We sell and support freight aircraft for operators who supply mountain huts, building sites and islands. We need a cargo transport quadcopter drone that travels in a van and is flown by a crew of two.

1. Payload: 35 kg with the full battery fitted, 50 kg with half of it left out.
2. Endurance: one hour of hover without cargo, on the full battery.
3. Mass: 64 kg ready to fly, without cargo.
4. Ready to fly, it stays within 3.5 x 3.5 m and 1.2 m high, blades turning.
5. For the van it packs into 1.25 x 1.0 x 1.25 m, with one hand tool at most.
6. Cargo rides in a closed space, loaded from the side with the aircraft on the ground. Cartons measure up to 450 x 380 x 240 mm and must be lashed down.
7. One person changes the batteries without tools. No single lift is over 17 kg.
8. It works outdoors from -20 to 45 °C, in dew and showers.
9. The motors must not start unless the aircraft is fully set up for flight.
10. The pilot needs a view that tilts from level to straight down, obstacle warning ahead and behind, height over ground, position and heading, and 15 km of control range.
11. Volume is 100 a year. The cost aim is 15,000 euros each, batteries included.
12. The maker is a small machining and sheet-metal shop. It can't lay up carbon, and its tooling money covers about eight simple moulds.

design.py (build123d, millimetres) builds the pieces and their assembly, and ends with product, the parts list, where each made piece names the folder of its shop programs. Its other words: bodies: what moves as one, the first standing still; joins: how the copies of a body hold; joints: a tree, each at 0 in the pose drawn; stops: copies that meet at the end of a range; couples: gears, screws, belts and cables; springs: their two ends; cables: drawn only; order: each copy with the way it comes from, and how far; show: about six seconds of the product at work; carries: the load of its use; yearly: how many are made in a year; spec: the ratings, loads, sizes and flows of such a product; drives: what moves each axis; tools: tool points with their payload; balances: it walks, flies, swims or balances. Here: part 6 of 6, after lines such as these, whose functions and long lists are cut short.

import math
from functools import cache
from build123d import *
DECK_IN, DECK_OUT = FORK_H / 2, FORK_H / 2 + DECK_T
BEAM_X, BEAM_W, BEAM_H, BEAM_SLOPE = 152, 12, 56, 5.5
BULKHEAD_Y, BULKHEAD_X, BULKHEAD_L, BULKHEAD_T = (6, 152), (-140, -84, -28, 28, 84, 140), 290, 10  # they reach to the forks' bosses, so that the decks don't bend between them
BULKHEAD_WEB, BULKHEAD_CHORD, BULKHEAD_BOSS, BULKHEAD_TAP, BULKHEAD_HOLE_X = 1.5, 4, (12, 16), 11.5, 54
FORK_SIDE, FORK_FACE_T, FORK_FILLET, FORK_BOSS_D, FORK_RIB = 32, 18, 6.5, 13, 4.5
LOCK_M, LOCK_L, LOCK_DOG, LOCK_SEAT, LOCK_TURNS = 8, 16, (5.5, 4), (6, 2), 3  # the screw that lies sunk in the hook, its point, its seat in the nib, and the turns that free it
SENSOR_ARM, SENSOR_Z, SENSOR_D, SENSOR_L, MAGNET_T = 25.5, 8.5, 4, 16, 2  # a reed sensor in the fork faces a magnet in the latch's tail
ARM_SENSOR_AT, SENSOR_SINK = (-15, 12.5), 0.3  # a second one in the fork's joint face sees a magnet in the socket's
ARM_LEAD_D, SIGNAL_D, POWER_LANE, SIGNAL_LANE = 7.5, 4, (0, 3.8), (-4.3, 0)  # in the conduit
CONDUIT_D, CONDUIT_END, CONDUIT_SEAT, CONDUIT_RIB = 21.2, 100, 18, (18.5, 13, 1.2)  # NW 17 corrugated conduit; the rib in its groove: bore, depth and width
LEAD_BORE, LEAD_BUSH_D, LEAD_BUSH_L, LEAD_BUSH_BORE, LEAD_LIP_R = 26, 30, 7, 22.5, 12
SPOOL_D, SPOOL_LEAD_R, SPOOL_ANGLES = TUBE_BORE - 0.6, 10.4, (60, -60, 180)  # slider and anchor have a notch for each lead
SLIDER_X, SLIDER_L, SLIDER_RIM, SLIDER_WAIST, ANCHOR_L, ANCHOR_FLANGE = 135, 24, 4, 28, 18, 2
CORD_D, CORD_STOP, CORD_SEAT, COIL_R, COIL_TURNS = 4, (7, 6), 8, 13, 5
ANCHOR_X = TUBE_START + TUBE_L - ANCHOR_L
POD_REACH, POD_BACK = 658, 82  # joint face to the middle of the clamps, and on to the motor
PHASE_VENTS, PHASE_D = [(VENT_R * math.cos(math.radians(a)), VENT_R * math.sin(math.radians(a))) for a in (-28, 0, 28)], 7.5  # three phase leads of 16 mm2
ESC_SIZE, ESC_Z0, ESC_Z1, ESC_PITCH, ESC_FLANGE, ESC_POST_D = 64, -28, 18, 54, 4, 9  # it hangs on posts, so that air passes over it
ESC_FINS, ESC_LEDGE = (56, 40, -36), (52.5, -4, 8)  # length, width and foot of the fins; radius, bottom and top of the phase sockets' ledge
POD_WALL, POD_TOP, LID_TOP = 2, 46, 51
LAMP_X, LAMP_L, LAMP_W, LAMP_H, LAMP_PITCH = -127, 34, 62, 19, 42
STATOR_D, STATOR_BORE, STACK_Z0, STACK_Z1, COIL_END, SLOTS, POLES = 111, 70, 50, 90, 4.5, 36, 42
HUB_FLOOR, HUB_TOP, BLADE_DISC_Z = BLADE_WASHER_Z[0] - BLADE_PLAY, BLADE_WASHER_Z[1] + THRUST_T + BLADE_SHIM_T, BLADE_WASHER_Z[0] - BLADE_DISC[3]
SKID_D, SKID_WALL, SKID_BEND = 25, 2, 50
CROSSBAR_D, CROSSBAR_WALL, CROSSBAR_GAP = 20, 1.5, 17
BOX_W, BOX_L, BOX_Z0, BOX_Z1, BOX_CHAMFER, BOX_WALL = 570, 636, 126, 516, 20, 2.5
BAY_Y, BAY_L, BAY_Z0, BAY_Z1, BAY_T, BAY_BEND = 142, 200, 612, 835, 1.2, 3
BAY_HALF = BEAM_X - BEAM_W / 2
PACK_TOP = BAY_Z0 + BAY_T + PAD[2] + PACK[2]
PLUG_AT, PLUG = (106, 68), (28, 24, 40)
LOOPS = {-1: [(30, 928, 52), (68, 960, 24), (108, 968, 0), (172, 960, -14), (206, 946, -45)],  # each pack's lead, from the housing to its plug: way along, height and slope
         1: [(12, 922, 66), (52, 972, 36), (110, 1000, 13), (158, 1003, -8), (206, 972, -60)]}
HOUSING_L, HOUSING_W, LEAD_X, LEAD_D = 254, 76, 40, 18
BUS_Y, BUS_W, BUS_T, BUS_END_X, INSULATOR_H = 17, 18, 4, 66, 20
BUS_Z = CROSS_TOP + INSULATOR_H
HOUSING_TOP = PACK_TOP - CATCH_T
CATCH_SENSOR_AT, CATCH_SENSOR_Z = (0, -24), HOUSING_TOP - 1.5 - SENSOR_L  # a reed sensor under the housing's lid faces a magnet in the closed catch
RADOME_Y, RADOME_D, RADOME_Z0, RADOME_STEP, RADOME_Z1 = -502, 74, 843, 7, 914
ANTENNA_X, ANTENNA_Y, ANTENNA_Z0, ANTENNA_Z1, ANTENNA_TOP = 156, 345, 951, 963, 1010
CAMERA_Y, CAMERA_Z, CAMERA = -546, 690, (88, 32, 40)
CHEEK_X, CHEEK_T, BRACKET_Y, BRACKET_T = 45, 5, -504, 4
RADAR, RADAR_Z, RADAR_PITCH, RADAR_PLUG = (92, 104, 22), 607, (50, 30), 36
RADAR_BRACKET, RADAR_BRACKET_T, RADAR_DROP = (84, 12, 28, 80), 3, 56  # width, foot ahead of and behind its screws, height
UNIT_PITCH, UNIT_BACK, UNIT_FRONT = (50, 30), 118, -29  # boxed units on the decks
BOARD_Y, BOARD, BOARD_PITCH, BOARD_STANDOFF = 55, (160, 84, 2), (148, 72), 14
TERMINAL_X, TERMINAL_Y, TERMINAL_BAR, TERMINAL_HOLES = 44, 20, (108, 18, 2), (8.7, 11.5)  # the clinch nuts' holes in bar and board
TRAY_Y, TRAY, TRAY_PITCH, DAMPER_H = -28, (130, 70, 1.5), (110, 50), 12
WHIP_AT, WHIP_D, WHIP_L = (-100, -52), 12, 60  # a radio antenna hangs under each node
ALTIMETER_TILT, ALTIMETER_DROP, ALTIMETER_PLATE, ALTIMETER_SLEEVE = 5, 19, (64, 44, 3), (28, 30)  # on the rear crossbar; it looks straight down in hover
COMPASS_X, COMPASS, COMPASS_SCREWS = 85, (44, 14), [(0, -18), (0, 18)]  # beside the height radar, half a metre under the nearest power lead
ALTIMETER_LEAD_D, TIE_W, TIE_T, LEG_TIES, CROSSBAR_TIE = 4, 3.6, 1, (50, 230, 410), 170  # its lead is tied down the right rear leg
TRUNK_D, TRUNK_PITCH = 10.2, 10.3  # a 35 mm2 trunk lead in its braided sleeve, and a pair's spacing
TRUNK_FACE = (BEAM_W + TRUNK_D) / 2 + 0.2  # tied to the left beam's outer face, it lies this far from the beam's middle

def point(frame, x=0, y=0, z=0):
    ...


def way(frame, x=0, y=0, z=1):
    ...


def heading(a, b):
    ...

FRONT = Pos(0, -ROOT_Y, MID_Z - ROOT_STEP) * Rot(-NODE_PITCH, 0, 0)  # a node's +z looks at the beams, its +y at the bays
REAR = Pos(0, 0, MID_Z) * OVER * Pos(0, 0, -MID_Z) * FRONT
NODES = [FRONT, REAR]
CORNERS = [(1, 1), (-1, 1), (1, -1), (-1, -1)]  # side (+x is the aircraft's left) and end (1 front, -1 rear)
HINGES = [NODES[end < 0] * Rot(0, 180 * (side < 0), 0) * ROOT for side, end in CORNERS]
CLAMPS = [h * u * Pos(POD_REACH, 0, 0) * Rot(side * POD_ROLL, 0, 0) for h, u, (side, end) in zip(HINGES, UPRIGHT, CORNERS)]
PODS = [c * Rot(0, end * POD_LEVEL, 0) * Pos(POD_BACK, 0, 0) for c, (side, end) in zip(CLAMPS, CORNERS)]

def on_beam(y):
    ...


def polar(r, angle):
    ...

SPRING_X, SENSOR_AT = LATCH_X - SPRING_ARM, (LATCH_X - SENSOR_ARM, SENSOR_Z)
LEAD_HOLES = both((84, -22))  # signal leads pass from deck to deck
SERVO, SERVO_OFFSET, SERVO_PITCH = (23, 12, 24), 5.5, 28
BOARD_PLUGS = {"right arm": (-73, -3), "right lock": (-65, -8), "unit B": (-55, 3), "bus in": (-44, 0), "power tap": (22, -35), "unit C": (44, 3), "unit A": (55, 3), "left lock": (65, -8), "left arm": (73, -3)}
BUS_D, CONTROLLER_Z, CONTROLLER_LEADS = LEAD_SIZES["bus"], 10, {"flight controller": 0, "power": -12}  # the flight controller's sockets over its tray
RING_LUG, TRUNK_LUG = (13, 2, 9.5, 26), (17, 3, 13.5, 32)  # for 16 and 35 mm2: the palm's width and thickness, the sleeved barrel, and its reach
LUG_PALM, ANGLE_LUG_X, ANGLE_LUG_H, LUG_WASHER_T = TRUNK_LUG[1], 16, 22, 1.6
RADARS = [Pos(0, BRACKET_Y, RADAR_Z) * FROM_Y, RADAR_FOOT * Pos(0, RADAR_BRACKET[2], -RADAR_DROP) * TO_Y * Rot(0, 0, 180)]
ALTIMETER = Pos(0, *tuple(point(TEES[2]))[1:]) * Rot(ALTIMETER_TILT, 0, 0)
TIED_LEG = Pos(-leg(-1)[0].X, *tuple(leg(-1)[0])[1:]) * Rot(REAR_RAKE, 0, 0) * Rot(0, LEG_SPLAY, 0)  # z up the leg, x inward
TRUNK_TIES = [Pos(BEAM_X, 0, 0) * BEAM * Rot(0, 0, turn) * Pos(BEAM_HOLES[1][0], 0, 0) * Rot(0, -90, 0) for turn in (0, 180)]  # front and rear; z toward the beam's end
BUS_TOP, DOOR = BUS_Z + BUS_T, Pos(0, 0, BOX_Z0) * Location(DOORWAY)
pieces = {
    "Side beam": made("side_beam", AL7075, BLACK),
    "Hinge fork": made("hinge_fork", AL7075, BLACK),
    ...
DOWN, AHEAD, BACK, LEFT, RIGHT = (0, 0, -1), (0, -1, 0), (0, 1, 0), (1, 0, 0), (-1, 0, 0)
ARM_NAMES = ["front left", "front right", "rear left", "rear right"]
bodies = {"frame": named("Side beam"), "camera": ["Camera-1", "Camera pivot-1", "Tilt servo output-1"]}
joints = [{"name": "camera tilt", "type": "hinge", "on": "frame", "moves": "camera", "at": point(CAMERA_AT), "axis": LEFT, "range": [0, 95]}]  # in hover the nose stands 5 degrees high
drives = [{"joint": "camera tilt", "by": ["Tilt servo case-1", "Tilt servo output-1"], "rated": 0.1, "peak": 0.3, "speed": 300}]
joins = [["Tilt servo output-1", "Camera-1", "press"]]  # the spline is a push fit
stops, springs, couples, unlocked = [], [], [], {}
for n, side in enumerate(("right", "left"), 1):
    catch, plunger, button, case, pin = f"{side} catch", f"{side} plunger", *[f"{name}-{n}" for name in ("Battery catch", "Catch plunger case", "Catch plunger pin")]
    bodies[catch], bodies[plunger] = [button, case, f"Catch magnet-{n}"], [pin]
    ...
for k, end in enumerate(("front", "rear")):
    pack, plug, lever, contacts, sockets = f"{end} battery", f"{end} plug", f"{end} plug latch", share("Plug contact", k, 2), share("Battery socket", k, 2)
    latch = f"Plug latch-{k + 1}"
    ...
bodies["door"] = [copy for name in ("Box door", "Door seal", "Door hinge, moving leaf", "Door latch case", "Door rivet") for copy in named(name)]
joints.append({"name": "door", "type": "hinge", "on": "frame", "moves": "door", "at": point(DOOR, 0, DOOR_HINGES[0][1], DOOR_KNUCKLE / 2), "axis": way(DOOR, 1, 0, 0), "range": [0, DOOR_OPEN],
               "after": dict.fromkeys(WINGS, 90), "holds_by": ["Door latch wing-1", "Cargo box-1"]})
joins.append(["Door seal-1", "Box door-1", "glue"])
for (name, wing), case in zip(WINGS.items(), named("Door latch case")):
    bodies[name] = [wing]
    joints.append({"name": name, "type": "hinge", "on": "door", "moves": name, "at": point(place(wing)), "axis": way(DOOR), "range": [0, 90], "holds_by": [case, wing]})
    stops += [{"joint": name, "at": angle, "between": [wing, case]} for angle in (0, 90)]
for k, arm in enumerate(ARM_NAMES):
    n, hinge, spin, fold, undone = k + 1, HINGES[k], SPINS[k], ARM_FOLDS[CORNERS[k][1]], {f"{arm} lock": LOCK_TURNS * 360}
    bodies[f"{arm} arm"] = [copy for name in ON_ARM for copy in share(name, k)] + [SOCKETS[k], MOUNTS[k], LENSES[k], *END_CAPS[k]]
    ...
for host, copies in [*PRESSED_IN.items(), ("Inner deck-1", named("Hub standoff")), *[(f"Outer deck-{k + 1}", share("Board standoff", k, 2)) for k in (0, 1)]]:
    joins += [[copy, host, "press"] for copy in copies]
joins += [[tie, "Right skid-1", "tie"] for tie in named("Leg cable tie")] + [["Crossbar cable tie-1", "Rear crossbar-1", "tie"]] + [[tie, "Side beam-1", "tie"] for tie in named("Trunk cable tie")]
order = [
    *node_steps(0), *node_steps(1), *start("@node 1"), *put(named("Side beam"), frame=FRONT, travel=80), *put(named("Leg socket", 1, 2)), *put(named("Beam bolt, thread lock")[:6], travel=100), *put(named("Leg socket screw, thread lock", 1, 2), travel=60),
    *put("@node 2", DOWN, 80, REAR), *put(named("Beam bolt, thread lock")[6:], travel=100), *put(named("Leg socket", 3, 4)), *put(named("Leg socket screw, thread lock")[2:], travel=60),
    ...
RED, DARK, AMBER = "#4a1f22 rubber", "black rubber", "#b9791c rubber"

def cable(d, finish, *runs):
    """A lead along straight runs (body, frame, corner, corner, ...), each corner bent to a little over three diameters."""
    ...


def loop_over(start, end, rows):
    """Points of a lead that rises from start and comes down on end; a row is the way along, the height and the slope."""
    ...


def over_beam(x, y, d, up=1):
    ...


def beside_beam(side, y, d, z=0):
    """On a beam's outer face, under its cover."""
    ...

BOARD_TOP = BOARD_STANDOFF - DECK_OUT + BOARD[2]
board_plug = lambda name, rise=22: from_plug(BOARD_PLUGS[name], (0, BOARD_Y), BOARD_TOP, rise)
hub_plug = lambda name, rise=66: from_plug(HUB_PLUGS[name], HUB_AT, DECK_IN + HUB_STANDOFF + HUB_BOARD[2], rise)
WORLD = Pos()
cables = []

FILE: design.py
for end, body in ((-1, "front plug"), (1, "rear plug")):
    grommet, plug = Vector(end * LEAD_X, 0, HOUSING_TOP + 4), Vector(end * PLUG_AT[0], end * (BAY_Y + PLUG_AT[1]), PACK_TOP + PLUG[2])
    loop = [["frame" if k < 2 else body, *spot] for k, spot in enumerate(loop_over(grommet, plug, LOOPS[end]))]
    cables.append({"d": LEAD_D, "finish": DARK, "through": [["frame", grommet - Vector(0, 0, 8), [0, 0, 1]], ["frame", grommet, [0, 0, 1]], *loop, [body, plug, DOWN]]})
    for pole, finish in ((-1, RED), (1, DARK)):
        cables.append({"d": 8.5, "finish": finish, "through": [["frame", [end * LEAD_X, pole * 4.3, HOUSING_TOP + 2], DOWN], ["frame", [end * (LEAD_X - ANGLE_LUG_X), pole * BUS_Y, BUS_TOP + ANGLE_LUG_H], DOWN]]})

for pole, finish, lane, sag in ((-1, RED, BEAM_X + 1, 664), (1, DARK, BEAM_X + 1 + TRUNK_PITCH, 712)):
    y, z, drop_x, lug_end = pole * BUS_Y, BUS_TOP + TRUNK_LUG[2] / 2, BUS_END_X + ANGLE_LUG_X, BUS_END_X + TRUNK_LUG[3]
    lug_y, face_x = BOARD_Y - pole * TERMINAL_Y, BEAM_X + TRUNK_FACE
    tied = lambda end, *along: ("frame", TRUNK_TIES[end < 0], *[(TRUNK_FACE, BEAM_H / 2 - TRUNK_PITCH * (1 + end * pole / 2), s) for s in along])  # plus lies over minus in both ties
    into_node = lambda height, wide=0, late=0: [(face_x + wide, lug_y - late, height), (ANGLE_LUG_X, lug_y, height), (ANGLE_LUG_X, lug_y, BOARD_TOP + TERMINAL_BAR[2] + ANGLE_LUG_H)]
    if pole < 0:  # plus swings wide of the beam's edges
        front = ("frame", WORLD, over_beam(lane, -165, TRUNK_D), over_beam(face_x, -205, TRUNK_D)), tied(1, -25, 10), ("frame", FRONT, *into_node(92, 5, 5))
        rear = tied(-1, -40, 15), ("frame", REAR, *into_node(91, 8, 11))
    else:  # minus passes under it
        front = ("frame", WORLD, over_beam(face_x, -140, TRUNK_D)), tied(1, -70, 40), ("frame", FRONT, *into_node(85))
        rear = tied(-1, -40, 14), ("frame", REAR, (face_x, 79, 103), *into_node(103))
    cables.append(cable(TRUNK_D, finish, ("frame", WORLD, (lug_end, y, z), (lug_end + 10, y, z), (lane + 1, y, 840 + 3 * pole), over_beam(lane, -100, TRUNK_D)), *front))
    face = [(face_x, along, on_beam(along).Z - pole * TRUNK_PITCH / 2) for along in (y, 150)]
    cables.append(cable(TRUNK_D, finish, ("frame", WORLD, (drop_x, y, BUS_Z - ANGLE_LUG_H), (drop_x, y, sag - 14 * (pole > 0)), (face_x, y, sag - 14 * (pole > 0)), *face), *rear))

ESC_FACE = POD_REACH + POD_BACK - ESC_SIZE / 2


def over_hinge(d, finish, k, lane, *runs):
    """From the fork to the conduit's free end."""
    arm = ARM_NAMES[k]
    return cable(d, finish, *runs, ("frame", HINGES[k], (-LEAD_BUSH_L, *lane)), (f"{arm} arm", HINGES[k], (LEAD_BUSH_L, *lane)), (f"{arm} lead slider", HINGES[k], (CONDUIT_END, *lane)))


def arm_lead(d, finish, k, lane, angle, *runs):
    """Between slider and anchor the leads are wound round the cord: the winding can give 110 mm, and folding draws 86 at most. In the conduit they have one twist, so that all three bend alike; it is left off."""
    arm, hinge, steps = ARM_NAMES[k], HINGES[k], 4 * COIL_TURNS
    lead, along, notch = over_hinge(d, finish, k, lane, *runs), way(hinge, 1, 0, 0), SPOOL_LEAD_R + (ARM_LEAD_D - d) / 2
    turn = 360 * COIL_TURNS + heading((0, 0), tuple(way(hinge.inverse() * CLAMPS[k], 0, 1, 0))[1:])
    run = (ANCHOR_X - SLIDER_X - SLIDER_L) / (steps + 1)
    lead["through"] += [[f"{arm} lead slider", point(hinge, x, *polar(notch, angle)), along] for x in (SLIDER_X, SLIDER_X + SLIDER_L)]
    for step in range(1, steps):
        y, z = polar(COIL_R, angle + turn * step / steps)
        lead["through"].append([f"{arm} arm", point(hinge, SLIDER_X + SLIDER_L + (step + 0.5) * run, y, z), way(hinge, run / math.radians(turn / steps), -z, y).normalized()])
    lead["through"] += [[f"{arm} arm", point(hinge, x, *polar(notch, angle + turn)), along] for x in (ANCHOR_X, ESC_FACE)]
    return lead


for k, (side, end) in enumerate(CORNERS):
    node, arm, pod, hand = NODES[end < 0], f"{ARM_NAMES[k]} arm", PODS[k], "left" if side > 0 else "right"
    for pole, finish in ((1, RED), (-1, DARK)):
        y, z, lane = BOARD_Y + pole * TERMINAL_Y, BOARD_TOP + TERMINAL_BAR[2] + RING_LUG[2] / 2, (POWER_LANE[0], side * pole * POWER_LANE[1])
        cables.append(arm_lead(ARM_LEAD_D, finish, k, lane, SPOOL_ANGLES[0] * side * pole, ("frame", node, (side * (TERMINAL_X + RING_LUG[3]), y, z), (side * 90, y, z)), ("frame", HINGES[k], (-90, *lane))))
    cables.append(arm_lead(SIGNAL_D, DARK, k, SIGNAL_LANE, SPOOL_ANGLES[2], ("frame", node, *board_plug(f"{hand} arm")), ("frame", HINGES[k], (-100, SIGNAL_LANE[0] - 2, side * 10), (-60, *SIGNAL_LANE))))
    cables.append(over_hinge(CONDUIT_D, "#1f1f21 plastic", k, (0, 0), ("frame", HINGES[k], (CONDUIT_RIB[2] / 2 - CONDUIT_RIB[1], 0, 0))))
    splice = (SENSOR_AT[0] + 1.5, SENSOR_L - FORK_SIDE + 1.5, SENSOR_Z + 1.2)  # the two sensors are joined in series here, under a shrink sleeve
    cables.append(cable(2, DARK, ("frame", HINGES[k], (SENSOR_AT[0], SENSOR_L - FORK_SIDE, SENSOR_Z), (SENSOR_AT[0], -9.5, SENSOR_Z), (-68, -11, SENSOR_Z), (-92, -15, side * 11)), ("frame", node, *board_plug(f"{hand} lock", 15)[::-1])))
    cables.append(cable(2, DARK, ("frame", HINGES[k], (-SENSOR_SINK - SENSOR_L, *ARM_SENSOR_AT), (-24, *ARM_SENSOR_AT), (-36, -13, ARM_SENSOR_AT[1]), splice)))
    cables += [cable(PHASE_D, AMBER, (arm, pod, (x, y, ESC_LEDGE[1] + 2), (x, y, STACK_Z0 - COIL_END))) for x, y in PHASE_VENTS]
    cables.append(cable(2, DARK, (arm, pod, (-ESC_SIZE / 2, 16, -26), (-72, 16, -26), (-82, 28, -10), (-82, 26, 14), (-86, 12, 27), (-92, 0, 40), (LAMP_X + 7, 0, 40), (LAMP_X + 7, 0, LID_TOP))))

HOLE_X, HOLE_Y = LEAD_HOLES[0]
INSIDE_Z, OUTSIDE_Z = 10 - DECK_IN, -10 - DECK_OUT
LANES = {"front pack": 2.5, "rear pack": 5.7, "flight power": 9, "rear bus": 13.2}  # on the right beam, from the bays' wall
lane = lambda name, y, d=3, up=1: over_beam(-BAY_HALF - LANES[name], y, d, up)
through_web = lambda side, x, z: [(side * BULKHEAD_HOLE_X + x, BULKHEAD_Y[0] + y, z) for y in (12, -14)]
from_comb = lambda name, side, x, z: [*board_plug(name, 19), (BOARD_PLUGS[name][0], BOARD_Y - 16, 19), *through_web(side, x, z)]
CONTROLLER_IN = {name: [(x, TRAY_Y + y, DECK_OUT + DAMPER_H + TRAY[2] + CONTROLLER_Z) for x in (-74, -37)] for name, y in CONTROLLER_LEADS.items()}
ON_LEG, ON_CROSSBAR = (SKID_D + ALTIMETER_LEAD_D) / 2, (CROSSBAR_D + ALTIMETER_LEAD_D) / 2
cables += [
    # the two power modules
    cable(4, RED, ("frame", FRONT, *board_plug("power tap", 3), *through_web(1, -4, 3), (62, UNIT_FRONT, 3), (62, UNIT_FRONT, INSIDE_Z), (42, UNIT_FRONT, INSIDE_Z))),
    cable(4, RED, ("frame", FRONT, (-42, UNIT_FRONT, INSIDE_Z), (-50, UNIT_FRONT, INSIDE_Z), (-HOLE_X + 5, HOLE_Y, INSIDE_Z + 8), (-HOLE_X + 5, HOLE_Y, 44), (-84, 12, 78), (-70, 60, 78), *hub_plug("12 V in", 78)[::-1])),
    cable(3, RED, ("frame", REAR, *board_plug("power tap", -4), *through_web(1, 0, -4), (HOLE_X + 3, HOLE_Y + 4, -8), (HOLE_X + 3, HOLE_Y + 4, OUTSIDE_Z), (HOLE_X + 3, UNIT_BACK, OUTSIDE_Z), (35, UNIT_BACK, OUTSIDE_Z))),
    cable(3, RED, ("frame", REAR, (-35, UNIT_BACK, OUTSIDE_Z), (-60, UNIT_BACK, OUTSIDE_Z), (-120, 92, -39), (-176, 92, -39), (-176, 92, 20), (-170, 165, 25)),
          ("frame", WORLD, lane("flight power", 205), lane("flight power", -300)), ("frame", FRONT, (-100, 20, 86), (-78, TRAY_Y - 12, 86), *CONTROLLER_IN["power"])),
    # the hub board's leads
    cable(BUS_D, DARK, ("frame", FRONT, *hub_plug("flight controller", 80), (-10, 70, 80), (-74, TRAY_Y + 45, 70), *CONTROLLER_IN["flight controller"])),
    cable(BUS_D, DARK, ("frame", FRONT, *hub_plug("front bus", 88), *board_plug("bus in", 88)[::-1])),
    cable(BUS_D, DARK, ("frame", FRONT, *hub_plug("rear bus", 98), (-BAY_HALF - LANES["rear bus"], 92, 94)), ("frame", WORLD, lane("rear bus", -240, BUS_D), lane("rear bus", -60, BUS_D), over_beam(-BEAM_X - 10, -20, BUS_D),
          beside_beam(-1, 60, BUS_D, 4), beside_beam(-1, 245, BUS_D, 4)), ("frame", REAR, (-BEAM_X - 10, 100, 88), *board_plug("bus in", 70)[::-1])),
    cable(3, DARK, ("frame", FRONT, *hub_plug("front pack", 86), (-BAY_HALF - LANES["front pack"], 114, 86)),
          ("frame", WORLD, lane("front pack", -240), lane("front pack", -BUS_Y - 2), (-95, -BUS_Y - 2, 826), (-LEAD_X - 6.5, 0, 842), (-LEAD_X - 6.5, 0, HOUSING_TOP + 2))),
    cable(3, DARK, ("frame", FRONT, *hub_plug("rear pack", 92), (-BAY_HALF - LANES["rear pack"], 104, 88)),
          ("frame", WORLD, lane("rear pack", -240), lane("rear pack", 2 - BUS_Y), (-98, 2 - BUS_Y, 826), (-60, 30, 835), (LEAD_X, 30, 840), (LEAD_X + 6.5, 0, 848), (LEAD_X + 6.5, 0, HOUSING_TOP + 2))),
    # the catches' sensors are spliced into the rear pack's data lead, under shrink sleeves
    cable(2, DARK, ("frame", WORLD, (-114, 24, CATCH_SENSOR_Z), (-114, 24, 837), (-92, 33, 837), (-45, 32.45, 835.75))),
    cable(2, DARK, ("frame", WORLD, (114, -24, CATCH_SENSOR_Z), (114, -24, 837), (76, 33, 837), (28, 32.45, 839.4))),
    cable(3, DARK, ("frame", FRONT, *hub_plug("scanner", 85), (-10, -55, 80)), ("frame", WORLD, (0, RADOME_Y, 808), (0, RADOME_Y, RADOME_Z0))),
    cable(3, DARK, ("frame", FRONT, *hub_plug("camera", 78), (-HOLE_X - 4, HOLE_Y - 4, 78), (-HOLE_X - 4, HOLE_Y - 4, -52), (0, HOLE_Y - 4, -52)),
          ("frame", WORLD, (0, BRACKET_Y + 45, CAMERA_Z - 42), (0, BRACKET_Y + 20, CAMERA_Z - 8),  # the bight feeds the camera's tilt
           (0, BRACKET_Y, CAMERA_Z - 8)), ("camera", WORLD, (0, CAMERA_Y + CAMERA[1] / 2, CAMERA_Z - 8))),
    cable(3, DARK, ("frame", FRONT, *hub_plug("servo", 76), (HOLE_X - 2, 12, 76), (HOLE_X - 2, HOLE_Y - 2, 76), (HOLE_X - 2, HOLE_Y - 2, -48), (60, -42, -48)),
          ("frame", WORLD, (60, -505, CAMERA_Z), (60, CAMERA_Y + SERVO_OFFSET + SERVO[0] / 2, CAMERA_Z))),
    # units on the distribution boards' bus
    cable(4, DARK, ("frame", FRONT, *from_comb("unit A", 1, 4, 4), (HOLE_X + 4, HOLE_Y + 4, 4), (HOLE_X + 4, HOLE_Y + 4, OUTSIDE_Z), (HOLE_X + 4, UNIT_BACK, OUTSIDE_Z), (52, UNIT_BACK, OUTSIDE_Z))),
    cable(4, DARK, ("frame", FRONT, *from_comb("unit B", -1, -3, 3), (-HOLE_X - 3, HOLE_Y + 5, 3), (-HOLE_X - 3, HOLE_Y + 5, -80), (0, HOLE_Y + 5, -92)),
          ("frame", WORLD, (0, BRACKET_Y + 30, RADAR_Z + RADAR_PLUG), (0, BRACKET_Y, RADAR_Z + RADAR_PLUG))),
    cable(4, DARK, ("frame", REAR, *from_comb("unit C", 1, -4, 3)[:-1], (50, UNIT_FRONT + 11, 3), (50, UNIT_FRONT + 11, INSIDE_Z), (35, UNIT_FRONT + 11, INSIDE_Z))),
    cable(4, DARK, ("frame", REAR, *from_comb("unit A", 1, 4, 4), (HOLE_X - 3, HOLE_Y - 4, 8),
          *[(x, y, DECK_OUT + RADAR_DROP - RADAR_PLUG) for x, y in ((HOLE_X - 3, HOLE_Y - 4), (50, -62), (0, -62))]), ("frame", RADARS[1], (0, RADAR_PLUG, 0))),
    cable(ALTIMETER_LEAD_D, DARK, ("frame", REAR, *from_comb("unit B", -1, -3, 3), (-HOLE_X, HOLE_Y, 8), (-HOLE_X, HOLE_Y, 60)),
          ("frame", TIED_LEG, (ON_LEG, 0, -25), (ON_LEG, 0, -LEG_TIES[-1] - 20)), ("frame", ALTIMETER, (-CROSSBAR_TIE - 45, 0, ON_CROSSBAR + 6), (-CROSSBAR_TIE - 15, 0, ON_CROSSBAR), (-120, 0, ON_CROSSBAR + 1), (-92, 21, 7),
                                                                                    (-62, 10, -ALTIMETER_DROP - 9), (-38, 10, -ALTIMETER_DROP - 9))),
    cable(3, DARK, ("frame", ALTIMETER, (38, 0, -ALTIMETER_DROP - 9), (COMPASS_X - COMPASS[0] / 2, 0, -ALTIMETER_DROP - 9))),
    # antennas
    *[cable(3, DARK, ("frame", REAR, (side * 35, UNIT_FRONT, INSIDE_Z), (side * HOLE_X, HOLE_Y - 3, INSIDE_Z + 6), (side * HOLE_X, HOLE_Y - 3, -50)),
            ("frame", WORLD, (side * 115, ANTENNA_Y, 923), (side * ANTENNA_X, ANTENNA_Y, 923), (side * ANTENNA_X, ANTENNA_Y, ANTENNA_Z0))) for side in (1, -1)],
    cable(3, DARK, ("frame", FRONT, (-52, UNIT_BACK - 13, OUTSIDE_Z), (WHIP_AT[0], UNIT_BACK - 13, OUTSIDE_Z), (WHIP_AT[0], WHIP_AT[1] + WHIP_D / 2, OUTSIDE_Z))),
    cable(3, DARK, ("frame", FRONT, (-52, UNIT_BACK + 13, OUTSIDE_Z), (-120, UNIT_BACK + 13, OUTSIDE_Z), (-BEAM_X + 3, 172, OUTSIDE_Z)),
          ("frame", WORLD, over_beam(-BEAM_X + 3, -228, 3, -1), over_beam(-BEAM_X + 3, 245, 3, -1)),
          ("frame", REAR, (-BEAM_X + 3, 140, 93), (-125, 125, 70), (WHIP_AT[0], 60, -OUTSIDE_Z), (WHIP_AT[0], WHIP_AT[1] + WHIP_D / 2, -OUTSIDE_Z))),
]

FOLDS = [joint for joint in joints if joint["name"].endswith("fold")]
TURNS = 4 * 360

product = {
    "name": "Heavy-lift cargo quadcopter drone",
    "yearly": 100,
    "pieces": pieces, "bodies": bodies, "joins": joins, "joints": joints, "stops": stops, "couples": couples, "springs": springs, "drives": drives, "cables": cables, "order": order,
    "balances": True,
    "tools": [{"on": "Cargo box-1", "at": [0, 0, BOX_Z0 + BOX_WALL], "payload_kg": 35}],
    "carries": [{"on": ["Cargo box-1"], "newtons": 490}],
    "show": [
        {"move": {**{f"{arm} rotor": TURNS for arm in ARM_NAMES}, "camera tilt": 95}, "seconds": 2.5, "steady": True},
        {"move": {"camera tilt": 0, **{name: angle + TURNS for fold in FOLDS for name, angle in fold["after"].items() if name.endswith("rotor")},
                  **{f"{arm} lock": LOCK_TURNS * 360 for arm in ARM_NAMES}}, "seconds": 0.7},
        {"move": {name: angle for fold in FOLDS for name, angle in fold["after"].items() if not name.endswith(("rotor", "lock"))}, "seconds": 1},
        {"move": {fold["name"]: fold["range"][1] for fold in FOLDS}, "seconds": 1.8},
    ],
    "spec": {"grams": 34000 + 2 * 15000, "volts": 68.4, "run_hours": 1, "use": "aircraft, outdoor", "celsius": [-20, 45], "rpm": 2650,
             "loads": [{"on": f"Propeller hub-{k + 1}", "newtons": 550, "way": way(pod), "at": point(pod, z=HUB_FLOOR)} for k, pod in enumerate(PODS)]},
}
